We supply robots to builders of car-body welding lines, who set them into their own cells.
They are asking for a floor-standing six-axis spot welding robot, delivered complete with its servo welding gun.

1. Volume: 400 a year. A mid-priced product: cost counts, but a stopped line costs our customers more.
2. Payload 210 kg at the tool face, gun included. Reach 2,650 mm from the turning axis to the wrist centre.
3. It must serve work all round its foot, with no dead sector, and turn at 100°/s or faster. Repeatability ±0.3 mm.
4. The gun presses with 4 kN at the electrodes, opens at least 150 mm, and reaches spots 450 mm in from a sheet's edge. It welds at 10 kA for 0.25 s, twelve times a minute.
5. Electrode caps to ISO 5821, size 20.
6. Customers also fit their own tools. The tool face is therefore fixed: rim Ø186, recess Ø110, twelve M10 on Ø160, two Ø10 pin holes.
7. A damaged gun must come off as one unit and leave that face undisturbed.
8. A conveyor frame 350 mm high runs past the foot. The robot's base and its connections must stand above it. On the floor there is room for 1,000 x 850 mm, with M20 anchors.
9. Complete mass at most 1,900 kg, for the hall cranes.
10. Supply: three-phase 400 V; cooling water at 4 bar, at most 16 l/min.
11. Weld spatter, dust and splashed water: IP54.
12. It should weld 1.5 million bodies before a major overhaul, with one full swing of the arm for each.

The maker is a robot builder with its own machining, gear cutting, sheet metal, welding, painting and assembly. Its suppliers offer castings of every kind, forgings, extrusions, plastic and rubber mouldings, springs, heat treatment, plating and drive components.

The designer's answer:

**What the load does to the arm**

The 210 kg sets the joints. At full stretch it hangs about 1.52 m from the elbow: 210 x 9.81 x 1.52 = 3.1 kN m. With the forearm and wrist I estimate 4.9 kN m there. At the shoulder, leaning 76° forward, the payload alone makes 210 x 9.81 x 2.56 = 5.3 kN m, and the arm's own mass more than doubles that.

**A serial arm with its wrist motors above the elbow**

A parallel linkage could drive the elbow from a motor on the turret. It locks where its crank and bar line up, though, so its range must stay well inside 180°. I want 174° at the elbow, so a motor and reducer sit on the elbow axis.

Three 13 kg wrist motors at the wrist centre would add 39 x 9.81 x 1.245 = 476 N m to an elbow with no torque to spare. They go above the elbow's axis instead and drive three nested shafts through the forearm. The price is a wrist in which rolling also turns the bend and twist trains, so the controller must correct for it.

**Balancing the shoulder within the crane limit**

Unaided, the shoulder would have to hold about 12 kN m, 1.7 times what its motor and reducer can hold continuously. A counterweight 0.6 m behind the axis would need about 1,000 kg to take off half, which breaks the 1,900 kg limit. Two nested coil springs in a swinging can do the same work. At 76° they are 414 mm short of their free length: 63.4 N/mm x 414 mm = 26.2 kN, on a lever of 220 mm, gives 5.8 kN m. Unguided, the inner spring would buckle at 224 mm. A 345 mm sleeve on the piston and a boss in the can guide it and leave 27 mm free at 76°; a 265 mm sleeve would leave 107 mm.

**Turning all round, with the cables inside**

Nineteen lines rise through a tube of 100 mm bore on the turning axis. The motor therefore stands beside it and drives a centre gear and a hollow reducer, 35.6 x 110/26 = 150.6 in all. At 3,000 rpm that is 120°/s.

A fixed stop would cost about 26° of the circle: dog, post and two buffers fill 116 mm at a radius of 258 mm. Instead the turret's dog swings a loose lever against one of two buffers, 1.4° beyond ±180°.

**Torque, axis by axis**

Continuous torque is the lesser of the reducer's rating and motor torque x ratio x 0.8.

- Turn: 3.9 kN m rated, 9.8 peak. For an estimated 3,200 kg m² at full stretch, the peak gives 3.1 rad/s².
- Shoulder: 7.0 kN m, its reducer's rating; the motor gives 35 N m x 253 x 0.8 = 7.1. With 210 kg it holds an estimated 6.4, and a tenth in hand makes 1.1 x 6.4 = 7.0. A ratio of 201 would give only 5.6, and a 48 N m motor to make up for it would be 60 mm longer, where the gun's lower electrode holder can strike it. The price of the higher ratio is speed: 71°/s at 3,000 rpm instead of 90. The amplifier holds the peak at the joint to 15.
- Elbow: 4.9 kN m, 12.25 peak.
- Roll and bend: 1.37 kN m each, which holds 210 kg up to 665 mm off the axis. For bend that is 410 mm ahead of the tool face, less what the wrist's own mass takes.
- Twist: 613 N m, which holds 210 kg up to 298 mm off its axis.

The large motors give 5.5 kW. At 35 N m that is 1,500 rpm, so full continuous torque and full speed don't come together.

**Iron near the foot, aluminium toward the gun**

At 400 a year, sand casting suits the hollow, bossed housings; permanent dies of this size would be spread over too few pieces. Base, turret, lower arm and elbow housing are ductile iron, for stiffness where mass costs less torque. Forearm, wrist fork and wrist covers are A356 aluminium in the T6 state. The compact bend housing stays iron.

Castings have drafted walls and milled seats. A bearing that would loosen in warm aluminium sits in a steel cup. Spur gears are hobbed from 16MnCr5, case-hardened and ground; the bevels are bought; the wrist shafts are 42CrMo4 with hardened seal tracks.

**Standing above the conveyor**

A base casting 400 mm taller would save a joint, but every other height would need a new pattern. I weld a riser from 457 x 12 pipe, two plates and four gussets. The peak moment about the shoulder is 15 + 5.8 = 21 kN m. Acting diagonally, it pulls the worst of eight M20 anchors with 21,000 x √((0.33/1.04)² + (0.34/0.52)²) = 15 kN. The arm's weight ahead of the foot and the push of a hard stop come on top, so the anchors are still to be checked.

**A scissor gun**

A C-shaped gun carries its 16 kg actuator at the electrodes, 0.9 m off the twist axis: 141 N m more on a 613 N m joint. A scissor gun keeps actuator and transformer beside the flange. Its tips are 675 mm from the pivot and the actuator pushes on a lever of 218 mm at the worn-cap end, so 4 kN needs 4 x 675/218 = 12.4 kN from a 13 kN roller screw.

The arms are 60 mm 7075 plate, insulated from the side plates by phenolic laminate. Current reaches the fixed arm by a copper bar and the moving arm by a shunt of eighteen 35 mm² ropes. At 5% duty, 10 kA is 2.24 kA effective, or 3.5 A/mm². Water runs to the caps in tubes inside the copper holders and never touches the aluminium.

**Lines that twist instead of pulling**

The harness passes shoulder and elbow on their axes, through split grommets, and is clamped between them. No robot motor's cable crosses the wrist. The gun's lines do, in a 70 mm conduit with a spring retractor on the forearm.

**Building and servicing it**

The riser is anchored first. Turret, first reducer and base are joined on the bench and set on it. Shoulder, lower arm, balancer and elbow follow. The wrist is built as a unit with its two inner shafts, bolted to the forearm, and the forearm to the elbow. The wrist motors go in after that, while the shafts can still be turned into mesh.

An adapter stays on the tool face. The gun has its own plate, held by eight M10 outside the tool face's rim and put in from the wrist side. With the wrist straight, each screw can be turned into the open.

**Check against the brief**

- Payload: not shown. At the extremes the shoulder holds an estimated 6.4 kN m against 7.0 rated. With the 110 kg gun it holds 4.2. The elbow has no margin at 210 kg: an estimated 4.9 against 4.9. Both loads have to be worked out from the pieces' masses before release, and the elbow's reducer and motor enlarged if they fall short.
- Reach: met, 342 + 1,043 + 1,265 = 2,650 mm horizontally. With the shoulder 312 mm ahead of the turning axis the links would add up to 2,652 mm, but the 76° limit would leave 2,620. The turret therefore carries it at 342 mm, which costs a little turning inertia. The balancer's can stays back where it clears the harness, and its rod is 726 mm long to suit.
- All-round work and turning speed: met, ±180° and 120°/s. Repeatability: to be tested.
- Gun: met, with 4 kN, about 170 mm of opening and 525 mm of depth. At its rated force the actuator has only 5% in hand for friction, but its 16 kN peak covers short welds. The transformer is rated 17 kA; heating at the stated duty is to be tested.
- Caps and tool face: met, ISO 5821 size 20; rim Ø186, recess Ø110, twelve M10 and two Ø10 holes on Ø160.
- Gun change: met, eight screws once its lines are undone.
- Base height and floor room: met, 400 mm and 860 x 760 mm. The supply cables and hoses, though, are drawn down to the floor outside the room allowed, 690 mm behind the axis and over 600 mm beside it; they must be led off above the conveyor.
- Mass: met, an estimated 1,615 kg.
- Supply: 400 V met, by all seven motors; the weld timer's inverter feeds the transformer. The water split of 6 + 4 + 4 = 14 l/min at 4 bar is to be tested.
- IP54: gaskets, lip seals and O-rings are there; to be tested.
- Life: the springs are sized for two million full strokes, but a swing from -64° to 76° and back works them twice, by 216 mm and by 149 mm, so 1.5 million swings make three million strokes, half of them shorter. Their fatigue has to be worked out for that, and the springs resized if it fails; the whole is to be tested.
- Cost: not costed.

The stops remain a weak spot. Even in a slow overrun, the peak torque alone puts 15/0.208 = 72 kN on a shoulder buffer, about 32 MPa over its 44 x 60 mm less two Ø15 screw holes, and nothing proves yet that it bears this. A crash at full speed spends the buffers. The arm could then break through toward people, so buffers, dogs, lugs, the loose lever and its mounting on the base must be resized to stop it loaded and at full speed: ½ x 3,200 x 2.09² = 7.0 kJ on the turning axis, plus the motor's push. The model that follows doesn't have these larger stops, and isn't to be released until it does.

design.py (build123d, millimetres) builds the pieces and their assembly, and ends with product, the parts list, where each made piece names the folder of its shop programs. Part 1 of 6:

FILE: design.py
"""Six-axis spot welding robot, 210 kg payload and 2,650 mm reach, with a scissor servo gun."""

import math
from bisect import bisect
from collections import namedtuple
from functools import cache
from itertools import accumulate

from build123d import *


def circle(pcd, count, start=None, centre=(0, 0)):
    """A bolt circle; it straddles the axes unless a start angle is given."""
    turns = [math.radians((180 / count if start is None else start) + 360 * k / count) for k in range(count)]
    return [(centre[0] + pcd / 2 * math.cos(t), centre[1] + pcd / 2 * math.sin(t)) for t in turns]


def polar(radius, angle, centre=(0, 0)):
    return circle(2 * radius, 1, angle, centre)[0]


def corners(u, v, centre=(0, 0)):
    return [(centre[0] + a * u, centre[1] + b * v) for a, b in ((1, 1), (-1, 1), (-1, -1), (1, -1))]


# A machined feature: the side it is worked from, the level of its face, its places in the other two coordinates.
# Kinds: face (takes "depth" of stock down to the level), spot (the same, round a screw), sink (counterbore), drill, ream,
# tap (blind), tap through, bore (seat with a lead-in), pocket, slot. "cored" is the size that a bore has beforehand, "fine" the pitch of a fine
# thread, and "lead_in" what a bore's chamfer adds to its diameter.
Cut = namedtuple("Cut", "kind way level at d depth cored fine lead_in", defaults=[0, 0, 1])
Reducer = namedtuple("Reducer", "name ratio kg flange thick pilot rear body length carrier out case_pcd case_n case_m out_pcd out_n out_m bore")
Motor = namedtuple("Motor", "name kg square plate spigot pcd screw stator brake shaft collar reach key end_screw")
Gear = namedtuple("Gear", "module teeth start end")
Key = namedtuple("Key", "width height length seat")
CENTRE = [(0, 0)]
PITCH = {3: 0.5, 4: 0.7, 5: 0.8, 6: 1, 8: 1.25, 10: 1.5, 12: 1.75, 16: 2, 20: 2.5}
CLEAR = {3: 3.4, 4: 4.5, 5: 5.5, 6: 6.6, 8: 9, 10: 11, 12: 13.5, 16: 17.5, 20: 22}
SINK = {6: 11, 8: 15, 10: 18, 12: 20, 16: 26, 20: 36}
HEAD = {3: (5.5, 2.5), 4: (7, 3), 5: (8.5, 4), 6: (10, 5), 8: (13, 6), 10: (16, 8), 12: (18, 10), 16: (24, 14), 20: (30, 17)}
WASHERS = {8: (8.4, 16, 1.6), 10: (10.5, 20, 2), 12: (13, 24, 2.5), 16: (17, 30, 3)}  # ISO 7089, 300 HV
STOCK, DRAFT, END_DRAFT, SLIP, POINT = 4, 1.5, 1.1, 0.04, 140
EDGE_BREAK = 0.3  # the programs chamfer the open cut edges of plates and gun arms by so much; it is left off the solids
PORT_D, PORT_PITCH, PORT_THREAD = 10, 1, 8  # every oil, grease and water port is M10x1, as the plugs (DIN 906, 908), nipples and fittings are
GAUGE_D, GAUGE_DEPTH = 6, 8  # at an axis's zero, the two pins of the mastering gauge enter one reamed hole in each of its links


def gauge_hole(way, level, at):
    return Cut("ream", way, level, [at], GAUGE_D, GAUGE_DEPTH)


def pitch_of(cut):
    return cut.fine or PITCH.get(cut.d, 0)


def port_cut(way, level, places, depth, kind="tap through"):
    return Cut(kind, way, level, places, PORT_D, depth, fine=PORT_PITCH)


def port_pair(name, axis, level, at, depth):
    """A filling port and a drain, on opposite sides of a gear room."""
    return {f"{name} {use}": port_cut(sign + axis, s * level, [at], depth) for use, sign, s in (("filler", "+", 1), ("drain", "-", -1))}


# Axes. Angles count from the upright pose; a positive shoulder, elbow or bend angle leans forward and down.
RISER_H, SHOULDER_X, SHOULDER_Z, ARM_L, FORE_Z, FORE_L, FLANGE_L = 400, 342, 660, 1075, 225, 1245, 255
POSE = dict(turn=-47, shoulder=51, elbow=53, roll=82, bend=-109, twist=24)
LIMITS = dict(turn=(-180, 180), shoulder=(-64, 76), elbow=(-100, 74), roll=(-200, 200), bend=(-125, 125), twist=(-360, 360))

# Bought drives. A reducer's z runs from its mounting face toward its output
R1 = Reducer("hollow cycloidal reducer 440, i 35.6", 35.6, 84, 440, 45, 370, 20, 376, 80, 330, 96, 410, 12, 16, 280, 12, 16, 138)
R2 = Reducer("cycloidal reducer 350 with wide discs, i 253, 7,000 N m rated", 253, 72, 350, 30, 280, 60, 296, 85, 270, 95, 324, 16, 12, 210, 12, 16, 42)
R3 = Reducer("cycloidal reducer 325, i 180, 4,900 N m rated", 180, 57, 325, 30, 262, 40, 276, 82, 240, 92, 300, 16, 12, 170, 12, 16, 42)
R4 = Reducer("hollow cycloidal reducer 270, i 59", 59, 24, 270, 30, 210, 12, 230, 95, 200, 105, 244, 12, 10, 162, 8, 12, 80)
R5 = Reducer("cycloidal reducer 222, i 53", 53, 12, 222, 16, 170, 8, 184, 56, 150, 66, 204, 16, 10, 112, 8, 12, 32)
R6 = Reducer("cycloidal reducer 186, i 57", 57, 8, 186, 18, 140, 18, 150, 52, 130, 58, 168, 12, 8, 84, 8, 10, 36)
PILOT_L, RECESS = 12, 6  # seats are H7 for the reducers' and motors' h7 pilots
KEY_10, KEY_8, KEY_6 = Key(10, 8, 45, 5), Key(8, 5, 22, 3), Key(6, 6, 18, 3.5)  # DIN 6885; the low 8 x 5 key spares the walls of the tube shafts
LARGE = Motor("servo motor 400 V 5.5 kW, 35 N m, with 24 V brake and absolute encoder", 32, 180, 20, 114.3, 200, 12, 165, 60, 35, 20, 79, KEY_10, 12)
SMALL = Motor("servo motor 400 V 3.1 kW, 15 N m, with 24 V brake and absolute encoder", 13, 130, 12, 110, 145, 8, 140, 45, 22, 22, 59.5, KEY_6, 8)
ENCODER_L, CORD, CORD_SEAT = 62, 3, 2.3
# Ball bearings have C3 clearance (13 microns or more). A pressed inner ring is 0.01 tight on its k5 journal, a pressed outer ring 0.006 in its M6 seat
BEARINGS = {"6204": (20, 47, 14), "6804": (20, 32, 7), "6008": (40, 68, 15), "6014": (70, 110, 20), "6912": (60, 85, 13), "6826": (130, 165, 18),
            "6808": (40, 52, 7), "6911": (55, 80, 13)}
SEATS = {name: size[1] - 0.006 for name, size in BEARINGS.items()} | {"6804": BEARINGS["6804"][1] - 0.012}  # that seat turns under its load, and is N6
EYE_D, EYE_BALL, EYE_OUTER, EYE_INNER = 62, 53, 22, 38  # spherical plain bearing GEM 40, ISO 12240-1: outside, sphere, widths of the rings
EYE_SEAT = EYE_D - 0.03  # N7
CIRCLIPS = {60: (57, 2, 2.15, 5.8), 38: (36, 1.75, 1.85, 4.2)}  # DIN 471: groove diameter, thickness, groove width, radial width
BORE_RINGS = {68: (71, 2.5, 2.65, 6.1), 32: (33, 1.2, 1.3, 2)}  # the same sizes of a circlip DIN 472 and of a snap ring without lugs
# A diamond pin clocks a piece that a pilot or a round dowel centres. Its head is 0.06 under the hole and bears on two lands, so the holes' distance may be
# out by 0.14 (size 8) or 0.18 (size 10). Its collar is shut in a counterbore between the two faces, so it can't creep out of warm aluminium
DIAMOND_SHANK, DIAMOND_COLLAR, DIAMOND_HEAD, DIAMOND_LAND, DIAMOND_PLAY, COLLAR_SINK = 9, 2, 10, 1.5, 0.06, 2.3
RELIEF = 1.5  # under a bearing, so that the floor of its seat touches the outer ring only
HARNESS_D, HARNESS_AT = 36, (34, 22)  # the nine lines of axes 3 to 6, laid tight; their middle, from the screw of a rubber-lined clamp


def collar_seat(way, level, place, d):
    return Cut("sink", way, level, [place], d + 4, COLLAR_SINK)


# Riser
RISER_PLATE, TOP_T, COLUMN_D, COLUMN_WALL, GUSSET_T = 30, 28, 457, 12, 20  # the top plate is faced from 30 after welding
COLUMN_H = RISER_H - RISER_PLATE - TOP_T
FLOOR_SIZE, TOP_SIZE, GUSSET_ANGLE, GUSSET_TOP, GUSSET_FOOT = (860, 760), (740, 630), 41, 205, 225
TOP_HOLE, PIN_SHANK = 200, 14
FLOOR_CUTS = {"anchor holes": Cut("drill", "+Z", RISER_PLATE, corners(390, 120) + corners(330, 340), 24, RISER_PLATE)}  # between the gussets

# Base
BASE_H, BASE_TOP_R, BASE_FOOT_R, BASE_WALL, BASE_ROOF = 235, 222, 282, 16, 200
FOOT_H, FOOT_Y, FOOT_REAR, FOOT_FRONT, FOOT_INNER, RIM_H, RIM_T = 42, 305, -365, 335, 168, 98, 30
BOX_X, BOX_Y, BOX_H, SIDE_Y, SIDE_W, SIDE_H = -450, 200, 215, -290, 290, 172
TOWER_X, TOWER_L, TOWER_W, TOWER_H, TOWER_TOP = -338, 125, 176, 276, 310
BOX_FLOOR = -372  # behind this the box overhangs the riser, and has a floor of its own
REAR_WINDOW, REAR_MID, SIDE_WINDOW, SIDE_MID = (300, 120), (0, 108), (210, 90), (-15, 86)
BASE_BOLTS, BASE_DOWELS = corners(200, 245) + corners(285, 240), [(312, 192), (-338, -240)]
REAR_SCREWS = corners(168, 76, REAR_MID) + [(0, REAR_MID[1] + s * 76) for s in (1, -1)]
SIDE_SCREWS = corners(118, 57, SIDE_MID)
PLATE_Y, PLATE_MID, PLATE_SIZE = 6 - BOX_Y, (-238, 170), (80, 44)
PLATE_SCREWS = [(PLATE_MID[0] + s * 32, PLATE_MID[1]) for s in (1, -1)]
FORK_HOLES = [(x, 69) for x in (-295, -235, 235, 295)]
# Stop of axis 1: the turret's dog swings a lever against one of two buffers, 1.4 degrees past either limit
STOP_PIVOT, STOP_R, STOP_T, STOP_SWING, SLEEVE_D, SLEEVE_SEAT = (-362, 0), 40, 40, 20, 40, 10
STOP_DOG, DOG_D, DOG_L, DOG_SEAT, HEAD_ROOM = (258, 0), 44, 44, 14, 17
LEVER_BUFFER, LEVER_BUFFER_X, ANGLE_T = (54, 16, 37), -313, 4
SLOT_Y, ANGLE_HOLES = STOP_R + LEVER_BUFFER[1] + 0.1, [(s * 16, 15) for s in (1, -1)]
CHEEK_SCREWS = [(LEVER_BUFFER_X + x, s * (SLOT_Y + y)) for s in (1, -1) for x, y in ANGLE_HOLES]
GAUGE1_Y, GUIDE_FLANGE = 40, (112, 4)
GASKET_T, GASKET_SEAT, GASKET_W, CABLE_WAY = 2, 1.5, 8, 104  # a gasket is squeezed by a quarter when its plate seats on the iron
REAR_GASKET, SIDE_GASKET = ((u + 2 * GASKET_W, v + 2 * GASKET_W) for u, v in (REAR_WINDOW, SIDE_WINDOW))
BASE_CUTS = {
    "foot": Cut("face", "-Z", 0, [(-60, 0)], (800, 620), STOCK),
    "hold-down holes": Cut("drill", "-Z", 0, BASE_BOLTS, CLEAR[20], FOOT_H + 2),
    "dowel holes": Cut("ream", "-Z", 0, BASE_DOWELS, 12, FOOT_H + 2),
    "reducer screw seats": Cut("spot", "-Z", BASE_ROOF + 3, circle(R1.out_pcd, R1.out_n), SINK[16], 6),
    "top": Cut("face", "+Z", BASE_H, CENTRE, 2 * BASE_TOP_R + 10, STOCK),
    "reducer recess": Cut("bore", "+Z", BASE_H, CENTRE, R1.carrier + SLIP, RECESS, 96),
    "guide seat": Cut("pocket", "+Z", BASE_H - RECESS, CENTRE, *GUIDE_FLANGE, 96),
    "cable way": Cut("bore", "+Z", BASE_H - RECESS - GUIDE_FLANGE[1], CENTRE, CABLE_WAY, 28, 96),
    "reducer holes": Cut("drill", "+Z", BASE_H - RECESS, circle(R1.out_pcd, R1.out_n), CLEAR[16], 29),
    "hold-down seats": Cut("spot", "+Z", FOOT_H - 2, BASE_BOLTS, SINK[20], 6),
    "cheeks": Cut("face", "+Z", TOWER_TOP, [(TOWER_X, 0)], (TOWER_L + 6, TOWER_W + 6), STOCK),
    "lever slot": Cut("pocket", "+Z", TOWER_TOP, [(TOWER_X, 0)], (TOWER_L + 30, 2 * SLOT_Y), TOWER_TOP - TOWER_H),
    "sleeve seat": Cut("bore", "+Z", TOWER_H, [STOP_PIVOT], SLEEVE_D, SLEEVE_SEAT),
    "stop pivot": Cut("tap", "+Z", TOWER_H - SLEEVE_SEAT, [STOP_PIVOT], 16, 24),
    "buffer screws": Cut("tap", "+Z", TOWER_TOP, CHEEK_SCREWS, 8, 18),
    "gauge hole": gauge_hole("-X", TOWER_X - TOWER_L / 2 + 1, (GAUGE1_Y, TOWER_H - 21)),
    "rear face": Cut("face", "-X", BOX_X, [(0, BOX_H / 2)], (2 * BOX_Y + 30, BOX_H + 30), 6),
    "rear gasket seat": Cut("pocket", "-X", BOX_X, [REAR_MID], tuple(v + 1 for v in REAR_GASKET), GASKET_SEAT),
    "rear screws": Cut("tap", "-X", BOX_X, REAR_SCREWS, 6, 14),
    "side face": Cut("pocket", "-Y", SIDE_Y - 8, [(SIDE_MID[0], SIDE_H / 2)], (SIDE_W + 10, SIDE_H + 30), 8),
    "side gasket seat": Cut("pocket", "-Y", SIDE_Y, [SIDE_MID], tuple(v + 1 for v in SIDE_GASKET), GASKET_SEAT),
    "side screws": Cut("tap", "-Y", SIDE_Y, SIDE_SCREWS, 6, 14),
    "rating plate seat": Cut("pocket", "-Y", PLATE_Y - 4, [PLATE_MID], (PLATE_SIZE[0] + 12, PLATE_SIZE[1] + 10), 4),
    "rating plate screws": Cut("tap through", "-Y", PLATE_Y, PLATE_SCREWS, 6, 16),
    "right fork lift holes": Cut("tap through", "-Y", -FOOT_Y, FORK_HOLES, 20, RIM_T),
    "left fork lift holes": Cut("tap through", "+Y", FOOT_Y, FORK_HOLES, 20, RIM_T),
}
SHEET = 3
REAR_PLATE, SIDE_PLATE = (364, 180), (258, 136)
PLUG_FLANGE, PLUG_WINDOW, PLUG_HOLES = (140, 43), (112, 35), corners(65, 16)  # bulkhead housing of size 24B
PLUGS, EARTH_STUD = [(74, -30), (74, 30)], (-14, 0)
GLANDS, HOSE_GLANDS = [(18, 17), (75, 17)], [(-14, -22), (-62, -22)]  # those for the hoses lie behind the sleeves
BOARD_SIZE, BOARD_AT, BOARD_HOLES, BOARD_T, BOARD_SOCKET = (90, 80), (-82, 0), corners(40, 35), 1.6, (-36, 0)
CELL_HOLDERS = [(-16, y) for y in (14, -14)]  # their plus pins
HOLDER_PEGS = [(x + u, y + v) for x, y in CELL_HOLDERS for u, v in ((2.75, 6), (49.23, -6))]

# Turret, in base heights
TURRET_Z = BASE_H - RECESS + R1.out
DECK_Z, DECK_UNDER, DECK_R, MOTOR1_Z, PEDESTAL = 425, TURRET_Z + 6, 238, 520, 196
PINION1, CENTRE_GEAR = Gear(2.5, 26, 135, 165), Gear(2.5, 110, 0, 25)
MOTOR1 = (0, -PINION1.module * (PINION1.teeth + CENTRE_GEAR.teeth) / 2)
GEAR1_Z, BEARING1_Z, COLLAR_Z, COLLAR_BORE = 357, 400, 456, 135
SEAL1, SEAL1_Z, RELIEF1_Z = (110, 140, 12), 433, BEARING1_Z + BEARINGS["6826"][2]  # the seal's back lies on a shoulder, and its lip faces the grease below
WEB_Z, PINION_BEARING_Z = 424, 408  # the web in the motor's pedestal, and the bearing in it that carries the pinion
LIP_H, LIP_W, FRONT_EYE, FRONT_EYE_X = 24, 5, (-308, 422), (44, 72)
SHOULDER, SHOULDER_R, SHOULDER_Y, MOTOR2_Y = (SHOULDER_X, SHOULDER_Z), 178, 5, -115
# Stops of axes 2 and 3: a buffer on each flank of a dog on the lower arm meets a cast lug with its whole face, 1 to 2 degrees past the limit
BUFFER, BUFFER_HOLES, BUFFER_PLATE, DOG_W, STOP_LUG, OVERRUN = (44, 60, 20), [(0, s * 17) for s in (1, -1)], 4, 56, (68, 48), 1
STOP2_R, STOP3_R, DOG2_Y, DOG3_Y, DOG_FLANK = 208, 196, 42, 106, 48
LUGS2 = [(90 - limit + s * OVERRUN, s) for limit, s in zip(LIMITS["shoulder"], (1, -1))]  # the dog's direction at the stop, and the side of the lug
LUGS3 = [(limit - 90 + s * OVERRUN, s) for limit, s in zip(LIMITS["elbow"], (-1, 1))]
# The buffer twists a shoulder lug about its root, so the root has a toe that runs on behind the dog's way, and a gusset on it: run, rise, width
LUG2_TOE, LUG2_GUSSET = 48, (36, 24, 46)
ARM_MID, TRUNNION, BRACKET_GAP, BRACKET_T, BRACKET_FOOT = 215, (-310, 630), 132, 36, 24
BRACKET_HOLES = [(x, BRACKET_T + 24) for x in (-60, 0, 60)]
PAD_Z, PAD_SIZE = DECK_Z + 6, (176, 84)
PADS = [(TRUNNION[0], ARM_MID + s * (BRACKET_GAP + PAD_SIZE[1] / 2)) for s in (1, -1)]
BRACKET_SCREWS = [(TRUNNION[0] + x, ARM_MID + s * (BRACKET_GAP + y)) for s in (1, -1) for x, y in BRACKET_HOLES]
DECK_CLAMPS, LIFT_EYE, CABLE_HOLE, DRAINS = [(-60, 200), (24, 150)], (-128, 466), (168, 484), [(-370, 130), (-370, 300), (-265, 130), (-240, 300), (-150, 240)]
GREASE_PORTS, EARTH_BOSS, NECK_X, NECK_CLAMP = [(-125, 0), (-110, 85)], (-160, 45), 104, (-57, 600)
TURRET_CUTS = {
    "reducer face": Cut("pocket", "-Z", TURRET_Z - STOCK - 1, CENTRE, R1.flange + 18, STOCK + 1, R1.pilot - 14),
    "stop dog seat": Cut("pocket", "-Z", TURRET_Z - STOCK - 1, [STOP_DOG], DOG_D + 38, STOCK + 1),
    "stop dog socket": Cut("bore", "-Z", TURRET_Z, [STOP_DOG], DOG_D, DOG_SEAT),
    "reducer pilot": Cut("bore", "-Z", TURRET_Z, CENTRE, R1.pilot + SLIP, PILOT_L + 2, R1.pilot - 10),
    "bearing seat": Cut("bore", "-Z", BEARING1_Z - 2, CENTRE, BEARINGS["6826"][1] + 0.02, 20, 130),
    "bearing relief": Cut("pocket", "-Z", RELIEF1_Z, CENTRE, 154, RELIEF, 130),
    "seal seat": Cut("bore", "-Z", RELIEF1_Z + RELIEF, CENTRE, SEAL1[1], SEAL1_Z - RELIEF1_Z - RELIEF, 130),
    "bush seat": Cut("bore", "-Z", SEAL1_Z, CENTRE, COLLAR_BORE, COLLAR_Z + 2 - SEAL1_Z, 130),
    "reducer 1 screws": Cut("tap", "-Z", TURRET_Z, circle(R1.case_pcd, R1.case_n), 16, 29),
    "stop dog": Cut("tap", "-Z", TURRET_Z + DOG_SEAT, [STOP_DOG], 16, 32),
    "motor 1 face": Cut("face", "+Z", MOTOR1_Z, [MOTOR1], (PEDESTAL, PEDESTAL), STOCK),
    "motor 1 pilot": Cut("bore", "+Z", MOTOR1_Z, [MOTOR1], LARGE.spigot + SLIP, 8, 88),
    "pinion bearing seat": Cut("bore", "+Z", WEB_Z, [MOTOR1], BEARINGS["6911"][1] + 0.02, 19, 74),
    "motor 1 screws": Cut("tap", "+Z", MOTOR1_Z, circle(LARGE.pcd, 4, centre=MOTOR1), 12, 24),
    "bracket pads": Cut("face", "+Z", PAD_Z, PADS, (PAD_SIZE[0] + 8, PAD_SIZE[1] + 8), STOCK),
    "bracket screws": Cut("tap", "+Z", PAD_Z, BRACKET_SCREWS, 16, 26),
    "drain holes": Cut("drill", "+Z", DECK_Z, DRAINS, 12, 30),
    "grease port seats": Cut("spot", "+Z", DECK_Z - 1, GREASE_PORTS, 20, 4),
    "earth face": Cut("spot", "+Z", DECK_Z + 3, [EARTH_BOSS], 26, 4),
    "earth screw": Cut("tap", "+Z", DECK_Z + 3, [EARTH_BOSS], 6, 13),
    "neck clamp screw": Cut("tap", "-X", NECK_X, [NECK_CLAMP], 8, 14),
    "clamp screws": Cut("tap", "+Z", DECK_Z + 3, DECK_CLAMPS, 8, 14),
    "grease ports 1": port_cut("+Z", DECK_Z - 1, GREASE_PORTS, 28),
    "reducer 2 face": Cut("pocket", "+Y", SHOULDER_Y + STOCK + 1, [SHOULDER], 2 * SHOULDER_R + 6, STOCK + 1, R2.pilot - 12),
    "reducer 2 pilot": Cut("bore", "+Y", SHOULDER_Y, [SHOULDER], R2.pilot + SLIP, PILOT_L + 2, R2.pilot - 10),
    "reducer 2 screws": Cut("tap", "+Y", SHOULDER_Y, circle(R2.case_pcd, R2.case_n, centre=SHOULDER), 12, 24),
    "motor 2 face": Cut("pocket", "-Y", MOTOR2_Y - STOCK - 1, [SHOULDER], 270, STOCK + 1, 96),
    "motor 2 pilot": Cut("bore", "-Y", MOTOR2_Y, [SHOULDER], LARGE.spigot + SLIP, 8, 100),
    "motor 2 screws": Cut("tap", "-Y", MOTOR2_Y, circle(LARGE.pcd, 4, centre=SHOULDER), 12, 23),
    "grease ports 2": port_cut("-Y", MOTOR2_Y, circle(226, 2, 0, SHOULDER), 38),
    "gauge hole 1": gauge_hole("-X", -411, (GAUGE1_Y, DECK_Z - 50)),
    "gauge hole 2": gauge_hole("+Z", SHOULDER_Z + SHOULDER_R + 2, (SHOULDER_X, -20)),
}
TUBE_OD, TUBE_ID, TUBE_L, TUBE_COLLAR = 110, 100, 205, 120
TUBE_SEAT = 27  # the tube's press seat ends here; the rest, with the seal's track, passes the reducer's bore with play
GEAR1_SCREWS = circle(164, 6)

# Lower arm: rows are (along, rear, front, inner, outer, fullness, parting)
ARM_WALL, HUB2_Y, HUB3_Y, ARM_OUT, ARM_WINDOW, COVER_D = 13, SHOULDER_Y + R2.out, 70 + R3.out, 300, (244, 206), (280, 242)
ARM_ROWS = [(s, a, b, c, d, 5, ARM_MID) for s, a, b, c, d in (
    (-172, -172, 172, 106, 290), (10, -172, 172, 106, 290), (160, -150, 188, 114, 296), (340, -104, 198, 132, 308), (570, -78, 180, 150, 314),
    (800, -96, 152, 163, 306), (950, -134, 146, 168, 295), (1065, -148, 148, 168, 290), (1223, -148, 148, 168, 290))]
ELBOW, LUG_R, LUG_T, LUG_END, PIN_D = (0, ARM_L), 222, 32, 50, 40
CORE_HOLES, CORE_HOLE_D, HUB_HOLE, HUB_RELIEF = [(5, 335), (45, 800)], 46, 90, 140
ARM_CLAMPS, CLAMP_Y = [(130, 300), (105, 700)], 316
INNER_PAD_Y, INNER_PAD_T = 282, 27  # a pad for a harness clamp faces each core hole, through which the driver reaches it
RIM_RIB = (26, 60)  # one in each end of the arm, through which the hub feeds the rim of the cover
DOGS = {"shoulder": (DOG2_Y, STOP2_R, "+Z"), "elbow": (DOG3_Y, ARM_L - STOP3_R, "-Z")}  # the tip's y, the middle's z, the outer side


def dog_cuts(name, tip, z, outer):
    screws = [(tip + 1 + BUFFER[0] / 2 + u, z + v) for u, v in BUFFER_HOLES]
    return {f"{name} dog flanks": Cut("pocket", "-Y", tip, [(s * (DOG_W / 2 + 13), z) for s in (1, -1)], (26, 96), DOG_FLANK),
            **{f"{name} {side} buffer screws": Cut("tap", way, s * DOG_W / 2, screws, 8, 18) for side, way, s in (("front", "+X", 1), ("rear", "-X", -1))},
            f"{name} gauge hole": gauge_hole(outer, z + (33 if outer == "+Z" else -33), (0, tip + 10))}


ARM_CUTS = {
    "shoulder face": Cut("face", "-Y", HUB2_Y - RECESS, CENTRE, 316, STOCK + 1),
    "shoulder recess": Cut("bore", "-Y", HUB2_Y - RECESS, CENTRE, R2.carrier + SLIP, RECESS, HUB_RELIEF - 4),
    "shoulder holes": Cut("drill", "-Y", HUB2_Y, circle(R2.out_pcd, R2.out_n), CLEAR[16], 31),
    "elbow face": Cut("face", "-Y", HUB3_Y - RECESS, [ELBOW], 286, STOCK + 1),
    "elbow recess": Cut("bore", "-Y", HUB3_Y - RECESS, [ELBOW], R3.carrier + SLIP, RECESS, HUB_RELIEF - 4),
    "elbow holes": Cut("drill", "-Y", HUB3_Y, circle(R3.out_pcd, R3.out_n, centre=ELBOW), CLEAR[16], 35),
    **dog_cuts("shoulder", *DOGS["shoulder"]), **dog_cuts("elbow", *DOGS["elbow"]),
    "shoulder cover face": Cut("face", "+Y", ARM_OUT, CENTRE, COVER_D[0] + 14, STOCK),
    "elbow cover face": Cut("face", "+Y", ARM_OUT, [ELBOW], COVER_D[1] + 14, STOCK),
    "shoulder screw seats": Cut("spot", "+Y", HUB2_Y + 26, circle(R2.out_pcd, R2.out_n), SINK[16], 6),
    "elbow screw seats": Cut("spot", "+Y", HUB3_Y + 30, circle(R3.out_pcd, R3.out_n, centre=ELBOW), SINK[16], 6),
    "shoulder cover screws": Cut("tap", "+Y", ARM_OUT, circle(COVER_D[0] - 18, 6), 6, 14),
    "elbow cover screws": Cut("tap", "+Y", ARM_OUT, circle(COVER_D[1] - 18, 6, centre=ELBOW), 6, 14),
    "balancer eye": Cut("bore", "+Y", ARM_MID + LUG_T / 2, [(-LUG_R, 0)], EYE_SEAT, (LUG_T + EYE_OUTER) / 2),
    "eye shoulder": Cut("pocket", "+Y", ARM_MID - EYE_OUTER / 2, [(-LUG_R, 0)], EYE_D - 6, (LUG_T - EYE_OUTER) / 2 + 1),
    "clamp screws": Cut("tap", "+Y", CLAMP_Y, ARM_CLAMPS, 8, 14),
    "harness screws": Cut("tap through", "+Y", INNER_PAD_Y + INNER_PAD_T, CORE_HOLES, 8, INNER_PAD_T),
}

# Balancer, x along its rod
CAN_R, CAN_BORE, CAN_FRONT, CAN_FLOOR, CAN_REAR, ROD_D, ROD_L, PISTON_T, CLEVIS_L = 113, 103, 280, 200, -450, 40, 726, 25, 105
CAN_CORE, CAN_FLANGE_R, CAN_SCREWS = 19, 134, circle(246, 8)
BUSH_L, BUSHES_X, LID_T = 36, (CAN_FLOOR + 2, CAN_FRONT - 36), 15
TRUNNION_Y, TRUNNION_FLANGE, TRUNNION_SPIGOT, TRUNNION_SCREWS = 116, (96, 14), (50, 6), corners(24, 24)
# 39.3 + 24.1 N/mm: the springs pull 12.6 kN with the arm upright and 26.2 kN at 76 degrees.
# They are hot-coiled from chrome-vanadium bar, ground at the ends, shot-peened and preset (EN 13906-1), which the route cards leave out
SPRINGS = {"Outer spring": (23, 196, 14), "Inner spring": (17, 140, 19)}  # wire, outside, active coils; wound in opposite hands
SPRING_FREE, FRONT_SEAT, REAR_SEAT = 880, 262, -20  # the seats: in the can, and on the piston behind the rod's end
# Unguided, the inner spring would buckle at 224 mm of its 414 of deflection. A greased sleeve on the piston and the boss in the can guide it with 2 to 7 mm
# a side, and leave 27 mm of its length free at full travel
SPRING_GUIDE_D, SPRING_GUIDE_BORE, SPRING_GUIDE_L, PISTON_FRONT, GUIDE_SCREWS, GUIDE_SINK = 102, ROD_D + 1, 345, 12, circle(70, 3), 9
LID_CUTS = {"screw holes": Cut("drill", "+Z", LID_T, CAN_SCREWS, CLEAR[8], LID_T),
            "jacking thread": Cut("tap through", "+Z", LID_T, CENTRE, 20, LID_T, fine=1.5)}
CAN_CUTS = {
    "rear face": Cut("face", "-X", CAN_REAR, CENTRE, 2 * CAN_FLANGE_R + 10, 6),
    "cover screws": Cut("tap through", "-X", CAN_REAR, CAN_SCREWS, 8, 22),
    "nose": Cut("face", "+X", CAN_FRONT, CENTRE, 116, 6),
    "bush seat": Cut("bore", "+X", CAN_FRONT, CENTRE, ROD_D + 8, CAN_FRONT - CAN_FLOOR + 4, 2 * CAN_CORE),
    **{f"{side} trunnion {name}": cut for side, way, s in (("left", "+Y", 1), ("right", "-Y", -1)) for name, cut in (
        ("face", Cut("face", way, s * TRUNNION_Y, CENTRE, TRUNNION_FLANGE[0] + 16, 6)), ("seat", Cut("bore", way, s * TRUNNION_Y, CENTRE, *TRUNNION_SPIGOT)),
        ("screws", Cut("tap through", way, s * TRUNNION_Y, TRUNNION_SCREWS, 8, 17)))},
}
BRACKET_H = TRUNNION[1] - PAD_Z
BRACKET_CUTS = {
    "foot": Cut("face", "-Z", 0, [(0, PAD_SIZE[1] / 2)], (PAD_SIZE[0] + 14, PAD_SIZE[1] + 10), 8),
    "foot holes": Cut("drill", "-Z", 0, BRACKET_HOLES, CLEAR[16], BRACKET_FOOT + 5),
    "screw seats": Cut("spot", "+Z", BRACKET_FOOT - 2, BRACKET_HOLES, SINK[16], 7),
    "bearing seat": Cut("bore", "-Y", 0, [(0, BRACKET_H)], EYE_SEAT, (BRACKET_T + EYE_OUTER) / 2),
    "bearing shoulder": Cut("pocket", "-Y", (BRACKET_T + EYE_OUTER) / 2, [(0, BRACKET_H)], EYE_D - 6, (BRACKET_T - EYE_OUTER) / 2 + 1),
}

# Elbow housing and forearm, x along the forearm; rows are (along, lower, upper, right, left, fullness, parting)
ELBOW_R, ELBOW_Y, MOTOR3_Y, MOTOR45_X, MOTOR6_X, CASE_FLOOR, JOINT_X, NOSE_X = 165, 70, -30, 108, 20, 126, 185, 820
MOTOR3_R, MOTOR3_WAY, ELBOW_FLAT = 155, 76, 158  # the boss on the motor's side, the hole for its gear, and the flat that clears motor 6
PINION, WHEEL4, WHEEL5 = Gear(2, 50, 0, 16), Gear(2, 100, 0, 16), Gear(2, 100, 14, 30)
SHAFTS = (0, FORE_Z)
MOTORS45 = [polar(PINION.module * (PINION.teeth + WHEEL4.teeth) / 2, 90 + s * 27, SHAFTS) for s in (-1, 1)]
CASE_MID, CASE_HALF = 270, (156, 178)
CASE_ROWS = [(x, CASE_MID - CASE_HALF[1] + k, CASE_MID + CASE_HALF[1] - k, k - CASE_HALF[0], CASE_HALF[0] - k, 4.5, 0)
             for x, k in ((108, 14), (130, 12), (146, 5), (163, 0), (JOINT_X + 10, 0))]
CASE_ROOM = [(x, 119, 421, -129, 129, 4.5, 0) for x in (CASE_FLOOR, JOINT_X + 60)]
FORE_ROWS = [(x, a, b, -w, w, n, 0) for x, a, b, w, n in (
    (200, 122, 418, 124, 4), (260, 104, 392, 121, 3.3), (350, 96, 358, 116, 2.7), (480, 104, 336, 108, 2.3), (600, 117, 326, 101, 2.1), (700, 126, 322, 97, 2),
    (760, 123, 327, 102, 2), (806, 117, 333, 108, 2))]
FORE_WALL, FORE_FLANGE, NOSE_R = 11, 24, 138
JOINT_SCREWS = corners(142.5, 45, (0, CASE_MID)) + corners(122, 137, (0, CASE_MID)) + corners(58, 162, (0, CASE_MID))[:2]
JOINT_DOWELS = [(s * 138, CASE_MID + s * 92) for s in (1, -1)]
PANEL_Y, PANEL_T, PANEL_R, PANEL_POSTS = -178, 8, 12, [(310, 270), (500, 284)]
FORE_BOSS, FORE_BOSS_Y, BULKHEAD = (345, 176), -148, (752, 768)  # the bulkhead shuts the roll reducer's grease room
POST_Y = PANEL_Y + PANEL_T
ELBOW_POSTS, ELBOW_STUD, CASE_PORTS = [(152, 242), (152, 350)], (0, -108), [(150, CASE_MID + s * 74) for s in (1, -1)]
# The harness ends its loop on a bracket above the elbow's axis, in the sector that the lower arm never sweeps
BLOCK_Y, STAY_T, STAY_R, STAY_W, STAY_X, STAY_TOP = 66, 5, 6, 96, (50, 98), 216
STAY_SCREWS, STAY_CLAMP = [(84, FORE_Z + s * 28) for s in (1, -1)], (200, FORE_Z + HARNESS_AT[0])
ELBOW_CUTS = {
    "joint face": Cut("face", "+X", JOINT_X, [(0, CASE_MID)], (2 * CASE_HALF[0] + 8, 2 * CASE_HALF[1] + 8), 6),
    "joint screws": Cut("tap", "+X", JOINT_X, JOINT_SCREWS, 12, 23),
    "joint dowels": Cut("ream", "+X", JOINT_X, JOINT_DOWELS, 10, 16),
    "pin collar": collar_seat("+X", JOINT_X, JOINT_DOWELS[1], 10),
    "motor 6 face": Cut("face", "-X", MOTOR6_X, [SHAFTS], (140, 133), 8),
    "motor 6 pilot": Cut("bore", "-X", MOTOR6_X, [SHAFTS], SMALL.spigot + SLIP, 8, 92),
    "motor 6 screws": Cut("tap", "-X", MOTOR6_X, circle(SMALL.pcd, 4, centre=SHAFTS), 8, 16),
    "motor 4 and 5 face": Cut("pocket", "-X", MOTOR45_X - 7, [(0, 373)], (300, 160), 7),
    "motor 4 and 5 pilots": Cut("bore", "-X", MOTOR45_X, MOTORS45, SMALL.spigot + SLIP, 24),
    "motor 4 and 5 screws": Cut("tap", "-X", MOTOR45_X, [p for m in MOTORS45 for p in circle(SMALL.pcd, 4, centre=m)], 8, 15),
    "reducer face": Cut("pocket", "+Y", ELBOW_Y + STOCK + 1, CENTRE, R3.flange + 8, STOCK + 1, R3.pilot - 12),
    "reducer pilot": Cut("bore", "+Y", ELBOW_Y, CENTRE, R3.pilot + SLIP, PILOT_L + 2, R3.pilot - 10),
    "reducer screws": Cut("tap", "+Y", ELBOW_Y, circle(R3.case_pcd, R3.case_n), 12, 24),
    "oil port seats": Cut("spot", "+Y", CASE_HALF[0] - 10, CASE_PORTS, 20, 12),
    "oil ports": port_cut("+Y", CASE_HALF[0] - 10, CASE_PORTS, 22),
    "motor 3 face": Cut("pocket", "-Y", MOTOR3_Y - STOCK - 1, CENTRE, 264, STOCK + 1, 96),
    "motor 3 pilot": Cut("bore", "-Y", MOTOR3_Y, CENTRE, LARGE.spigot + SLIP, 8, 100),
    "motor 3 screws": Cut("tap", "-Y", MOTOR3_Y, circle(LARGE.pcd, 4), 12, 23),
    "earth screw": Cut("tap", "-Y", MOTOR3_Y, [ELBOW_STUD], 6, 13),
    "grease ports": port_cut("-Y", MOTOR3_Y, circle(208, 2, 0), 38),
    "panel screws": Cut("tap", "-Y", POST_Y, ELBOW_POSTS, 10, 22),
    "bracket screws": Cut("tap", "+Y", BLOCK_Y, STAY_SCREWS, 8, 18),
    "gauge hole": gauge_hole("-Z", -ELBOW_R - 1, (0, 50)),
}
# Three seals, on the outer, the middle and the inner shaft, keep the oil in the elbow's case; each has its lip toward the oil
SEAL4, SEAL5, SEAL6, NOSE_SEAL, BACK_CUTTER = (65, 80, 8), (40, 52, 6), (22, 30, 4), (60, 80, 8), 78
# The 6912 is pressed into a steel cup, whose fit holds when warm, and is shut in between the cup's lip and the forearm's shoulder with 0.1 of play
CUP_D, CUP_FLANGE, CUP_T, CUP_LIP, CUP_SEAT, CUP_SCREWS = 95, 124, 6, 80, BEARINGS["6912"][2] + 0.1, circle(110, 6)
SEAL4_X = JOINT_X + CUP_SEAT + SEAL4[2] + 2
FORE_PORTS = port_pair("grease", "Y", 112, (783, FORE_Z), 20)
JOINT_SEATS = corners(168.5, 45, (0, CASE_MID)) + corners(142, 154, (0, CASE_MID)) + corners(58, 188, (0, CASE_MID))[:2]
FORE_CUTS = {
    "joint face": Cut("face", "-X", JOINT_X, [(0, CASE_MID)], (2 * CASE_HALF[0] + 8, 2 * CASE_HALF[1] + 8), 6),
    "cup seat": Cut("bore", "-X", JOINT_X, [SHAFTS], CUP_D + SLIP, CUP_SEAT, 70),
    "seal seat": Cut("bore", "-X", JOINT_X + CUP_SEAT, [SHAFTS], SEAL4[1], SEAL4_X - JOINT_X - CUP_SEAT, 70),
    "cup screws": Cut("tap", "-X", JOINT_X, [(y, FORE_Z + z) for y, z in CUP_SCREWS], 6, 16),
    "joint holes": Cut("drill", "-X", JOINT_X, JOINT_SCREWS, CLEAR[12], FORE_FLANGE + 4),
    "joint dowels": Cut("ream", "-X", JOINT_X, JOINT_DOWELS, 10, 15),
    "joint seats": Cut("back spot", "-X", JOINT_X + FORE_FLANGE - 4, JOINT_SEATS, BACK_CUTTER, 9, (0, CASE_MID)),
    "nose face": Cut("face", "+X", NOSE_X, [SHAFTS], 2 * NOSE_R + 10, 6),
    "reducer pilot": Cut("bore", "+X", NOSE_X, [SHAFTS], R4.pilot + SLIP, PILOT_L + 2, 186),
    "nose seal seat": Cut("bore", "+X", BULKHEAD[1], [SHAFTS], NOSE_SEAL[1], NOSE_SEAL[2] + 1, 70),
    "reducer holes": Cut("drill", "+X", NOSE_X, circle(R4.case_pcd, R4.case_n, centre=SHAFTS), CLEAR[10], FORE_FLANGE + 4),
    "reducer seats": Cut("back spot", "+X", NOSE_X - FORE_FLANGE + 2, circle(R4.case_pcd + 54, R4.case_n, centre=SHAFTS), BACK_CUTTER, 9, SHAFTS),
    "panel screws": Cut("tap", "-Y", POST_Y, PANEL_POSTS, 10, 25),
    "gauge hole": gauge_hole("+Z", FORE_Z + NOSE_R, (NOSE_X - 11, 0)), **FORE_PORTS,
}

# Wrist, about its centre
ROOT_X, APEX_X, FORK_IN, FORK_OUT, FORK_R, FORK_ROOT_R, NOSE_OUT, CHAMBER_R = NOSE_X + R4.out - FORE_L, -180, 97, 126, 136, 109, 70, 59
SIDE_PINION, SIDE_WHEEL, BEVEL_M, BEVEL_SMALL, BEVEL_LARGE, BEVEL_BACK = Gear(2.5, 64, 13, 25), Gear(2.5, 80, 13, 25), 3, 20, 36, 58
APEX = (APEX_X, 0)
HOLDER_D, HOLDER_L, HOLDER_FLANGE, HOLDER_T, HOLDER_PCD, SPINDLE_D, SPINDLE_NOSE = 70, 78, 100, 10, 85, 20, 36.5
PLATE_D, PLATE_L, MIDDLE_BEARING, HOLDER_SEAT = 124, 52, 95, SEATS["6204"] / 2
# A lip seal on the spindle and an O-ring round the holder part the oil under a cover from the bevels' grease; the levels of the seal's back and of the groove
SPINDLE_SEAL, SPINDLE_SEAL_Z, HOLDER_RING, HOLDER_GROOVE, RING_LEAD_IN = (26, 40, 7), 55, 65, (HOLDER_D / 2 - CORD_SEAT, 58, 62), 3
BEVEL_SPACER_L = 5  # it leaves room for the snap ring in front of the inner shaft's bearing
INNER_BEARING = BEVEL_BACK + BEVEL_SPACER_L
# The bend reducer's 16 M10 hold 7.3 kN m by friction (mu 0.15) against a peak of 3.4; its seat centres it, and a diamond pin in one of its two pin holes clocks it
R5_DOWELS = circle(R5.case_pcd, 2, 0)
ROOT_SEAL = 180  # an O-ring in the roll reducer's output face, outside its screws, shuts the bevels' grease room at the fork's root
SHIM = 0.5  # under each bearing holder; it is chosen thicker or thinner to set the bevels' backlash
REDUCER5_Y, COVER_H, COVER_ROOM, COVER_RIM, BEND_RIGHT, BEND_R, SPIGOT5, REDUCER6_X = FORK_OUT + 6, 54, 45, 22, -92, 74, 84, 169
COVER_SCREWS = [polar(FORK_R - COVER_RIM / 2, a) for a in (-85, -30, 30, 85)] + [polar(FORK_ROOT_R - COVER_RIM / 2, a, APEX) for a in (100, 153, 207, 260)]
CHEEK_MID, CHEEK_SIZE = ((FORK_R + APEX_X - FORK_ROOT_R) / 2, 0), (FORK_R + FORK_ROOT_R - APEX_X + 12, 2 * FORK_R + 8)
COVER_PORTS, FORK_PORTS = [(-98, s * 70) for s in (1, -1)], port_pair("grease", "Z", 100, (-250, 0), 28)
BEND_PORTS = {**port_pair("bevel room", "Z", 61, (0, -15), 22), **port_pair("reducer room", "Z", 77, (137, 0), 26)}
FORK_CUTS = {
    "root face": Cut("face", "-X", ROOT_X - RECESS, CENTRE, 236, 6),
    "reducer 4 recess": Cut("bore", "-X", ROOT_X - RECESS, CENTRE, R4.carrier + SLIP, RECESS, 2 * CHAMBER_R),
    "bearing plate seat": Cut("bore", "-X", ROOT_X, CENTRE, PLATE_D + SLIP, PLATE_L, 2 * CHAMBER_R),
    "reducer 4 screws": Cut("tap", "-X", ROOT_X, circle(R4.out_pcd, R4.out_n), 12, 29),
    "left face": Cut("face", "+Y", FORK_OUT, [CHEEK_MID], CHEEK_SIZE, 6),
    "reducer 5 flange seat": Cut("bore", "+Y", FORK_OUT, CENTRE, R5.flange + 1, R5.thick - 6, 174),
    "reducer 5 seat": Cut("bore", "+Y", REDUCER5_Y - R5.thick, CENTRE, R5.body + SLIP, 24, 174),
    "left holder seat": Cut("bore", "+Y", FORK_OUT, [APEX], HOLDER_D + SLIP, 86, 60, lead_in=RING_LEAD_IN),
    "reducer 5 screws": Cut("tap through", "+Y", REDUCER5_Y - R5.thick, circle(R5.case_pcd, R5.case_n), R5.case_m, 20),
    "reducer 5 pin": Cut("ream", "+Y", REDUCER5_Y - R5.thick, R5_DOWELS[:1], 8, 12),
    "pin collar": collar_seat("+Y", REDUCER5_Y - R5.thick, R5_DOWELS[0], 8),
    "left holder screws": Cut("tap", "+Y", FORK_OUT, circle(HOLDER_PCD, 4, centre=APEX), 6, 13),
    "left cover screws": Cut("tap", "+Y", FORK_OUT, COVER_SCREWS, 6, 14),
    "right face": Cut("face", "-Y", -FORK_OUT, [CHEEK_MID], CHEEK_SIZE, 6),
    "right holder seat": Cut("bore", "-Y", -FORK_OUT, [APEX], HOLDER_D + SLIP, 86, 60, lead_in=RING_LEAD_IN),
    "trunnion seat": Cut("bore", "-Y", -FORK_OUT, CENTRE, HOLDER_D + SLIP, 32, 60, lead_in=RING_LEAD_IN),
    "right holder screws": Cut("tap", "-Y", -FORK_OUT, circle(HOLDER_PCD, 4, centre=APEX) + circle(HOLDER_PCD, 4), 6, 13),
    "right cover screws": Cut("tap", "-Y", -FORK_OUT, COVER_SCREWS, 6, 14),
    "gauge hole 4": gauge_hole("+Z", 111, (ROOT_X + 12, 0)), "gauge hole 5": gauge_hole("+Z", FORK_R, (-6, -112)), **FORK_PORTS,
}
COVER_CUTS = {
    "joint face": Cut("face", "-Z", 0, [CHEEK_MID], CHEEK_SIZE, STOCK + 1),
    "screw holes": Cut("drill", "-Z", 0, COVER_SCREWS, CLEAR[6], 27),
    "screw seats": Cut("spot", "+Z", 19, COVER_SCREWS, SINK[6], COVER_H - 18),
    "oil port seats": Cut("spot", "+Z", COVER_H - 2, COVER_PORTS, 20, 4),
    "oil ports": port_cut("+Z", COVER_H - 2, COVER_PORTS, 10),
}
HOLDER_X = BEVEL_BACK + HOLDER_L - HOLDER_T
BEND_CUTS = {
    "left face": Cut("pocket", "+Y", REDUCER5_Y - R5.out + 6, CENTRE, 2 * BEND_R + 4, 6),
    "reducer 5 recess": Cut("bore", "+Y", REDUCER5_Y - R5.out, CENTRE, SPIGOT5 + SLIP, RECESS),
    "reducer 5 screws": Cut("tap", "+Y", REDUCER5_Y - R5.out, circle(R5.out_pcd, R5.out_n), 12, 21),
    "right face": Cut("pocket", "-Y", BEND_RIGHT - 6, CENTRE, 142, 6, 76),
    "bearing seat": Cut("bore", "-Y", BEND_RIGHT, CENTRE, SEATS["6014"], BEARINGS["6014"][2], 80),
    "bearing relief": Cut("pocket", "-Y", BEND_RIGHT + BEARINGS["6014"][2], CENTRE, 100, RELIEF, 80),
    "front face": Cut("face", "+X", REDUCER6_X, CENTRE, R6.flange + 10, 6),
    "reducer 6 pilot": Cut("bore", "+X", REDUCER6_X, CENTRE, R6.pilot + SLIP, PILOT_L + 2, 60),
    "holder room": Cut("bore", "+X", REDUCER6_X - PILOT_L - 2, CENTRE, 124, 6, 60),
    "holder face": Cut("bore", "+X", REDUCER6_X - PILOT_L - 8, CENTRE, HOLDER_FLANGE + 4, REDUCER6_X - PILOT_L - 8 - HOLDER_X, 60),
    "holder seat": Cut("bore", "+X", HOLDER_X, CENTRE, HOLDER_D + SLIP, HOLDER_L - HOLDER_T + 3, 60, lead_in=RING_LEAD_IN),
    "reducer 6 screws": Cut("tap through", "+X", REDUCER6_X, circle(R6.case_pcd, R6.case_n), 8, 22),
    "holder screws": Cut("tap", "+X", HOLDER_X, circle(HOLDER_PCD, 4), 6, 13),
    "gauge hole": gauge_hole("+Z", R6.flange / 2, (REDUCER6_X - 9, 0)), **BEND_PORTS,  # the hole serves axes 5 and 6
}
TOOL_T, TOOL_D, TOOL_RECESS, TOOL_PCD = FLANGE_L - REDUCER6_X - R6.out + 4, 186, 110, 160
TOOL_CUTS = {
    "tool screws": Cut("tap through", "+Z", 0, circle(TOOL_PCD, 12), 10, TOOL_T),
    "tool dowels": Cut("ream", "+Z", 0, circle(TOOL_PCD, 2, 0), 10, 12),
    "reducer holes": Cut("drill", "+Z", -RECESS, circle(R6.out_pcd, R6.out_n), CLEAR[10], TOOL_T - RECESS - 4),
    "reducer seats": Cut("sink", "+Z", -RECESS, circle(R6.out_pcd, R6.out_n), SINK[10], 11),
    "gauge hole": gauge_hole("+Y", TOOL_D / 2, (0, -TOOL_T / 2)),
}

# Turned pieces: half sections as (radius, z, chamfer), from the inner corner of the lower face round the outside
OUTER_X, MIDDLE_X, INNER_X, GEAR5_X, GEAR4_X = 145, 110, 82, 116, 152
GROOVES = {d: (CIRCLIPS[d][0] / 2, z - CIRCLIPS[d][2], z) for d, z in ((60, GEAR4_X - OUTER_X), (38, GEAR5_X - MIDDLE_X))}  # radius, from, to


def grooved(d):
    """The points of a shaft's half section that make its circlip groove."""
    return groove_points(d / 2 + 0.005, *GROOVES[d])


def groove_points(land, radius, near, far):
    return [(land, near), (radius, near), (radius, far), (land, far)]


APEX_F = FORE_L + APEX_X
OUTER_L, MIDDLE_L, INNER_L = NOSE_X + 30 - OUTER_X, APEX_F - BEVEL_BACK - 1 - MIDDLE_X, APEX_F - BEVEL_BACK + SPINDLE_NOSE - INNER_X
MIDDLE_SEAT = APEX_F - MIDDLE_BEARING - BEARINGS["6008"][2] - MIDDLE_X
# A ring lies before the outer ring of the 6008 in the bearing plate, and of the 6804 in the middle shaft: radius, from, to
BORE_GROOVES = {d: (BORE_RINGS[d][0] / 2, z, z + BORE_RINGS[d][2]) for d, z in ((68, APEX_X - MIDDLE_BEARING - ROOT_X), (32, APEX_F - INNER_BEARING - MIDDLE_X))}
PLATE_FLOOR, MIDDLE_FLOOR = BORE_GROOVES[68][1] - BEARINGS["6008"][2], BORE_GROOVES[32][1] - BEARINGS["6804"][2]
SEAL6_SEAT, INNER_TRACK, INNER_SHOULDER, SPINDLE_TRACK = SEAL6[2] + 0.5, 35, MIDDLE_X + MIDDLE_FLOOR - INNER_X, SPINDLE_SEAL[0] / 2 - 0.05
PINION_SEAT = MOTOR1_Z - PINION_BEARING_Z

OUTER_TUBE, NOSE_LAND = (66, 49), NOSE_X + 30 - BULKHEAD[0]  # 2.5 a side round the middle shaft; both tubes are straightened to 0.3
TRUNNION_SHOULDER, SLEEVE_TOP = BRACKET_GAP + (BRACKET_T - EYE_INNER) / 2 - 0.1 - TRUNNION_Y, STOP_T + 6.5
SECTIONS = {
    "Cable tube": [(TUBE_ID / 2, 0, 1.5), (TUBE_COLLAR / 2, 0, 0.5), (TUBE_COLLAR / 2, 6, 0.5), (TUBE_OD / 2 + 0.04, 6), (TUBE_OD / 2 + 0.04, TUBE_SEAT),
                   (TUBE_OD / 2 - 0.075, TUBE_SEAT + 1), (TUBE_OD / 2 - 0.075, TUBE_L, 1.5), (TUBE_ID / 2, TUBE_L, 1.5)],
    "Cable guide": [(47, -35, 3), (CABLE_WAY / 2 - 0.1, -35, 1), (CABLE_WAY / 2 - 0.1, 0), (GUIDE_FLANGE[0] / 2 - 0.3, 0),
                    (GUIDE_FLANGE[0] / 2 - 0.3, GUIDE_FLANGE[1] - 0.1), (47, GUIDE_FLANGE[1] - 0.1, 2.5)],
    "Turn pinion": [(LARGE.shaft / 2 + 0.01, LARGE.collar, 1), (26, LARGE.collar, 1), (26, PINION_SEAT - 15), (27.505, PINION_SEAT - 15, 0.5),
                    (27.505, PINION_SEAT), (29.2, PINION_SEAT), (29.2, PINION1.start), (35, PINION1.start), (35, PINION1.end, 1),
                    (23, PINION1.end, 1), (23, LARGE.reach + 0.5), (LARGE.shaft / 2 + 0.01, LARGE.reach + 0.5)],
    "Centre gear": [(60, 0, 1), (140, 0), (140, 25, 1), (70, 25), (70, BEARING1_Z - GEAR1_Z, 0.5), (65.005, BEARING1_Z - GEAR1_Z),
                    (65.005, BEARING1_Z - GEAR1_Z + 17, 1), (60, BEARING1_Z - GEAR1_Z + 17, 1)],
    "Wrist pinion": [(SMALL.shaft / 2 + 0.01, 0, 0.5), (52, 0, 1), (52, 16, 1), (18, 16), (18, 38, 0.5), (SMALL.shaft / 2 + 0.01, 38, 0.5)],
    "Roll wheel": [(30.02, 0, 0.5), (102, 0, 1), (102, 16, 1), (38, 16), (38, 31, 1), (33, 31), (33, JOINT_X - GEAR4_X), (30.02, JOINT_X - GEAR4_X, 0.5)],
    "Bend wheel": [(19.02, 0, 0.5), (29, 0, 1), (29, 14), (102, 14, 1), (102, 30, 1), (32, 30, 0.5), (32, 26), (19.02, 26, 0.5)],
    "Side pinion": [(SPINDLE_D / 2 + 0.02, 0, 0.5), (14, 0), (14, 2), (18, 2), (18, 13), (82.5, 13, 1), (82.5, 25, 1), (SPINDLE_D / 2 + 0.02, 25, 0.5)],
    "Side wheel": [(SPINDLE_D / 2 + 0.02, 0, 0.5), (14, 0), (14, 2), (18, 2), (18, 13), (102.5, 13, 1), (102.5, 25, 1), (SPINDLE_D / 2 + 0.02, 25, 0.5)],
    "Outer shaft": [(SEATS["6808"] / 2, 0, 0.5), (30.005, 0, 1), *grooved(60), (30.005, 53), (32.5, 53, 1), (32.5, 72), (OUTER_TUBE[0] / 2, 73),
                    (OUTER_TUBE[0] / 2, OUTER_L - NOSE_LAND), (29.99, OUTER_L - NOSE_LAND), (29.99, OUTER_L, 1), (OUTER_TUBE[1] / 2, OUTER_L),
                    (OUTER_TUBE[1] / 2, 14), (SEATS["6808"] / 2, 14)],
    "Middle shaft": [(SEAL6[1] / 2, 0, 0.5), (19.005, 0, 1), *grooved(38), (19.005, 32), (19.99, 32, 0.5), (19.99, 50), (22, 50), (22, MIDDLE_SEAT),
                     (20.005, MIDDLE_SEAT), (20.005, MIDDLE_L, 1), (SEATS["6804"] / 2, MIDDLE_L, 0.5), *groove_points(SEATS["6804"] / 2, *BORE_GROOVES[32])[::-1],
                     (SEATS["6804"] / 2, MIDDLE_FLOOR), (14, MIDDLE_FLOOR), (14, SEAL6_SEAT), (SEAL6[1] / 2, SEAL6_SEAT)],  # its rear bearing floats, with 1 mm for heat
    "Inner shaft": [(0, 0), (10.99, 0, 1), (10.99, INNER_TRACK), (12, INNER_TRACK), (12, INNER_SHOULDER), (10.005, INNER_SHOULDER), (10.005, INNER_L, 1), (0, INNER_L)],
    "Bevel spacer": [(10.04, 0, 0.3), (11.8, 0, 0.3), (11.8, BEVEL_SPACER_L, 0.3), (10.04, BEVEL_SPACER_L, 0.3)],
    "Bearing cup": [(CUP_LIP / 2, -CUP_T, 0.5), (CUP_FLANGE / 2, -CUP_T, 0.5), (CUP_FLANGE / 2, 0, 0.5), (CUP_D / 2 - 0.02, 0), (CUP_D / 2 - 0.02, CUP_SEAT - 0.3, 1),
                    (SEATS["6912"] / 2, CUP_SEAT - 0.3, 0.5), (SEATS["6912"] / 2, 0), (CUP_LIP / 2, 0)],
    "Shaft coupling": [(11.01, 0, 0.5), (22, 0, 1), (22, 66, 1), (11.01, 66, 2)],
    "Bearing plate": [(27, 0, 0.5), (PLATE_D / 2, 0, 1), (PLATE_D / 2, PLATE_L, 1), (SEATS["6008"] / 2, PLATE_L, 1),
                      *groove_points(SEATS["6008"] / 2, *BORE_GROOVES[68])[::-1], (SEATS["6008"] / 2, PLATE_FLOOR), (27, PLATE_FLOOR)],
    "Bearing holder": [(HOLDER_SEAT, 0, 0.5), (HOLDER_D / 2 + 0.005, 0, 1), *groove_points(HOLDER_D / 2 + 0.005, *HOLDER_GROOVE),
                       (HOLDER_D / 2 + 0.005, HOLDER_L - HOLDER_T + SHIM), (HOLDER_FLANGE / 2, HOLDER_L - HOLDER_T + SHIM), (HOLDER_FLANGE / 2, HOLDER_L, 0.5),
                       (HOLDER_SEAT, HOLDER_L, 0.5), (HOLDER_SEAT, HOLDER_L - 14), (SPINDLE_SEAL[1] / 2, HOLDER_L - 14, 0.5), (SPINDLE_SEAL[1] / 2, SPINDLE_SEAL_Z),
                       (18, SPINDLE_SEAL_Z), (18, 14), (HOLDER_SEAT, 14)],
    "Bevel spindle": [(0, -SPINDLE_NOSE), (10.005, -SPINDLE_NOSE, 1), (10.005, 14), (SPINDLE_TRACK, 14), (SPINDLE_TRACK, HOLDER_L - 14, 0.5), (10.005, HOLDER_L - 14),
                      (10.005, HOLDER_L + 24.5, 1), (0, HOLDER_L + 24.5)],
    "Tool flange": [(0, 4 - TOOL_T), (R6.carrier / 2 + 0.02, 4 - TOOL_T), (R6.carrier / 2 + 0.02, -TOOL_T, 0.5), (TOOL_D / 2, -TOOL_T, 1), (TOOL_D / 2, 0, 1),
                    (TOOL_RECESS / 2, 0, 1), (TOOL_RECESS / 2, -RECESS), (0, -RECESS)],
    "Balancer rod": [(0, 0), (ROD_D / 2 - 0.04, 0, 1), (ROD_D / 2 - 0.04, ROD_L, 1), (0, ROD_L)],
    "Spring piston": [(16, REAR_SEAT - PISTON_T, 0.5), (99, REAR_SEAT - PISTON_T, 2), (99, REAR_SEAT, 1), (SPRING_GUIDE_D / 2, REAR_SEAT),
                      (SPRING_GUIDE_D / 2, PISTON_FRONT, 1), (ROD_D / 2, PISTON_FRONT, 1), (ROD_D / 2, 0), (11, 0), (11, -PISTON_T), (16, -PISTON_T)],
    "Spring guide": [(SPRING_GUIDE_BORE / 2, 0, 1), (SPRING_GUIDE_D / 2, 0, 1), (SPRING_GUIDE_D / 2, SPRING_GUIDE_L, 4), (SPRING_GUIDE_BORE / 2, SPRING_GUIDE_L, 1)],
    "Trunnion pin": [(0, 0.5 - TRUNNION_SPIGOT[1]), (TRUNNION_SPIGOT[0] / 2 - 0.015, 0.5 - TRUNNION_SPIGOT[1], 1), (TRUNNION_SPIGOT[0] / 2 - 0.015, 0),
                     (TRUNNION_FLANGE[0] / 2, 0, 0.5), (TRUNNION_FLANGE[0] / 2, TRUNNION_FLANGE[1], 1), (23, TRUNNION_FLANGE[1]), (23, TRUNNION_SHOULDER),
                     (PIN_D / 2 - 0.015, TRUNNION_SHOULDER), (PIN_D / 2 - 0.015, TRUNNION_SHOULDER + EYE_INNER + 1, 1), (0, TRUNNION_SHOULDER + EYE_INNER + 1)],
    "Clevis pin": [(0, -43.5), (PIN_D / 2 - 0.015, -43.5, 1), (PIN_D / 2 - 0.015, 44), (26, 44), (26, 50, 1), (0, 50)],
    "Stop sleeve": [(8.25, -SLEEVE_SEAT), (SLEEVE_D / 2 - 0.02, -SLEEVE_SEAT, 1), (SLEEVE_D / 2 - 0.02, STOP_T + 0.5), (26, STOP_T + 0.5), (26, SLEEVE_TOP, 0.5),
                    (13, SLEEVE_TOP), (13, SLEEVE_TOP - HEAD_ROOM), (8.25, SLEEVE_TOP - HEAD_ROOM)],
    "Stop dog": [(8.25, -DOG_SEAT), (DOG_D / 2 - 0.02, -DOG_SEAT, 1), (DOG_D / 2 - 0.02, DOG_L, 1), (13, DOG_L), (13, DOG_L - HEAD_ROOM), (8.25, DOG_L - HEAD_ROOM)],
}
GEARS = {"Turn pinion": PINION1, "Centre gear": CENTRE_GEAR, "Wrist pinion": PINION, "Roll wheel": WHEEL4, "Bend wheel": WHEEL5, "Side pinion": SIDE_PINION,
         "Side wheel": SIDE_WHEEL}
# The flanks are ground after hardening, to ISO 1328 grade 6, on a gear grinder that the route cards leave out
BACKLASH = 0.03  # of the module, taken off each tooth
KEYWAYS = {"Turn pinion": (KEY_10, LARGE.shaft), "Wrist pinion": (KEY_6, SMALL.shaft), "Roll wheel": (KEY_8, 60), "Bend wheel": (KEY_8, 38),
           "Side pinion": (KEY_6, SPINDLE_D), "Side wheel": (KEY_6, SPINDLE_D), "Shaft coupling": (KEY_6, SMALL.shaft)}
KEYSEATS = {"Outer shaft": [(KEY_8, 60, 25), (KEY_8, 60, OUTER_L - 22)], "Middle shaft": [(KEY_8, 38, 19), (KEY_8, 40, MIDDLE_L - 24)],
            "Inner shaft": [(KEY_6, 22, 15), (KEY_6, 20, INNER_L - 22)], "Bevel spindle": [(KEY_6, 20, -13), (KEY_6, 20, HOLDER_L + 12)]}

# Gun, in the plane of its arms: x toward the tips, y up, z along the tool flange's axis
GUN_MID, GUN_GAP, GUN_PLATE, GUN_ARM_T, GUN_PIVOT, GUN_TRUNNION, GUN_PIN, GUN_OPEN, GUN_WIDE = 170, 55, 20, 60, (235, 0), (0, 210), (290, 222), 2.7, 15
TIP_X, UPPER_Y, LOWER_Y, ELECTRODE_D, GRIP, FIXED_END, MOVING_END = 910, 335, -40, 45, 85, 572, 740
CAP_L, CAP_MOUTH, CAP_SOCKET, CAP_GRIP, SHANK_BORE = 22, 15, 11.5, 10, 10.5  # cap ISO 5821 size 20, taper 1:10
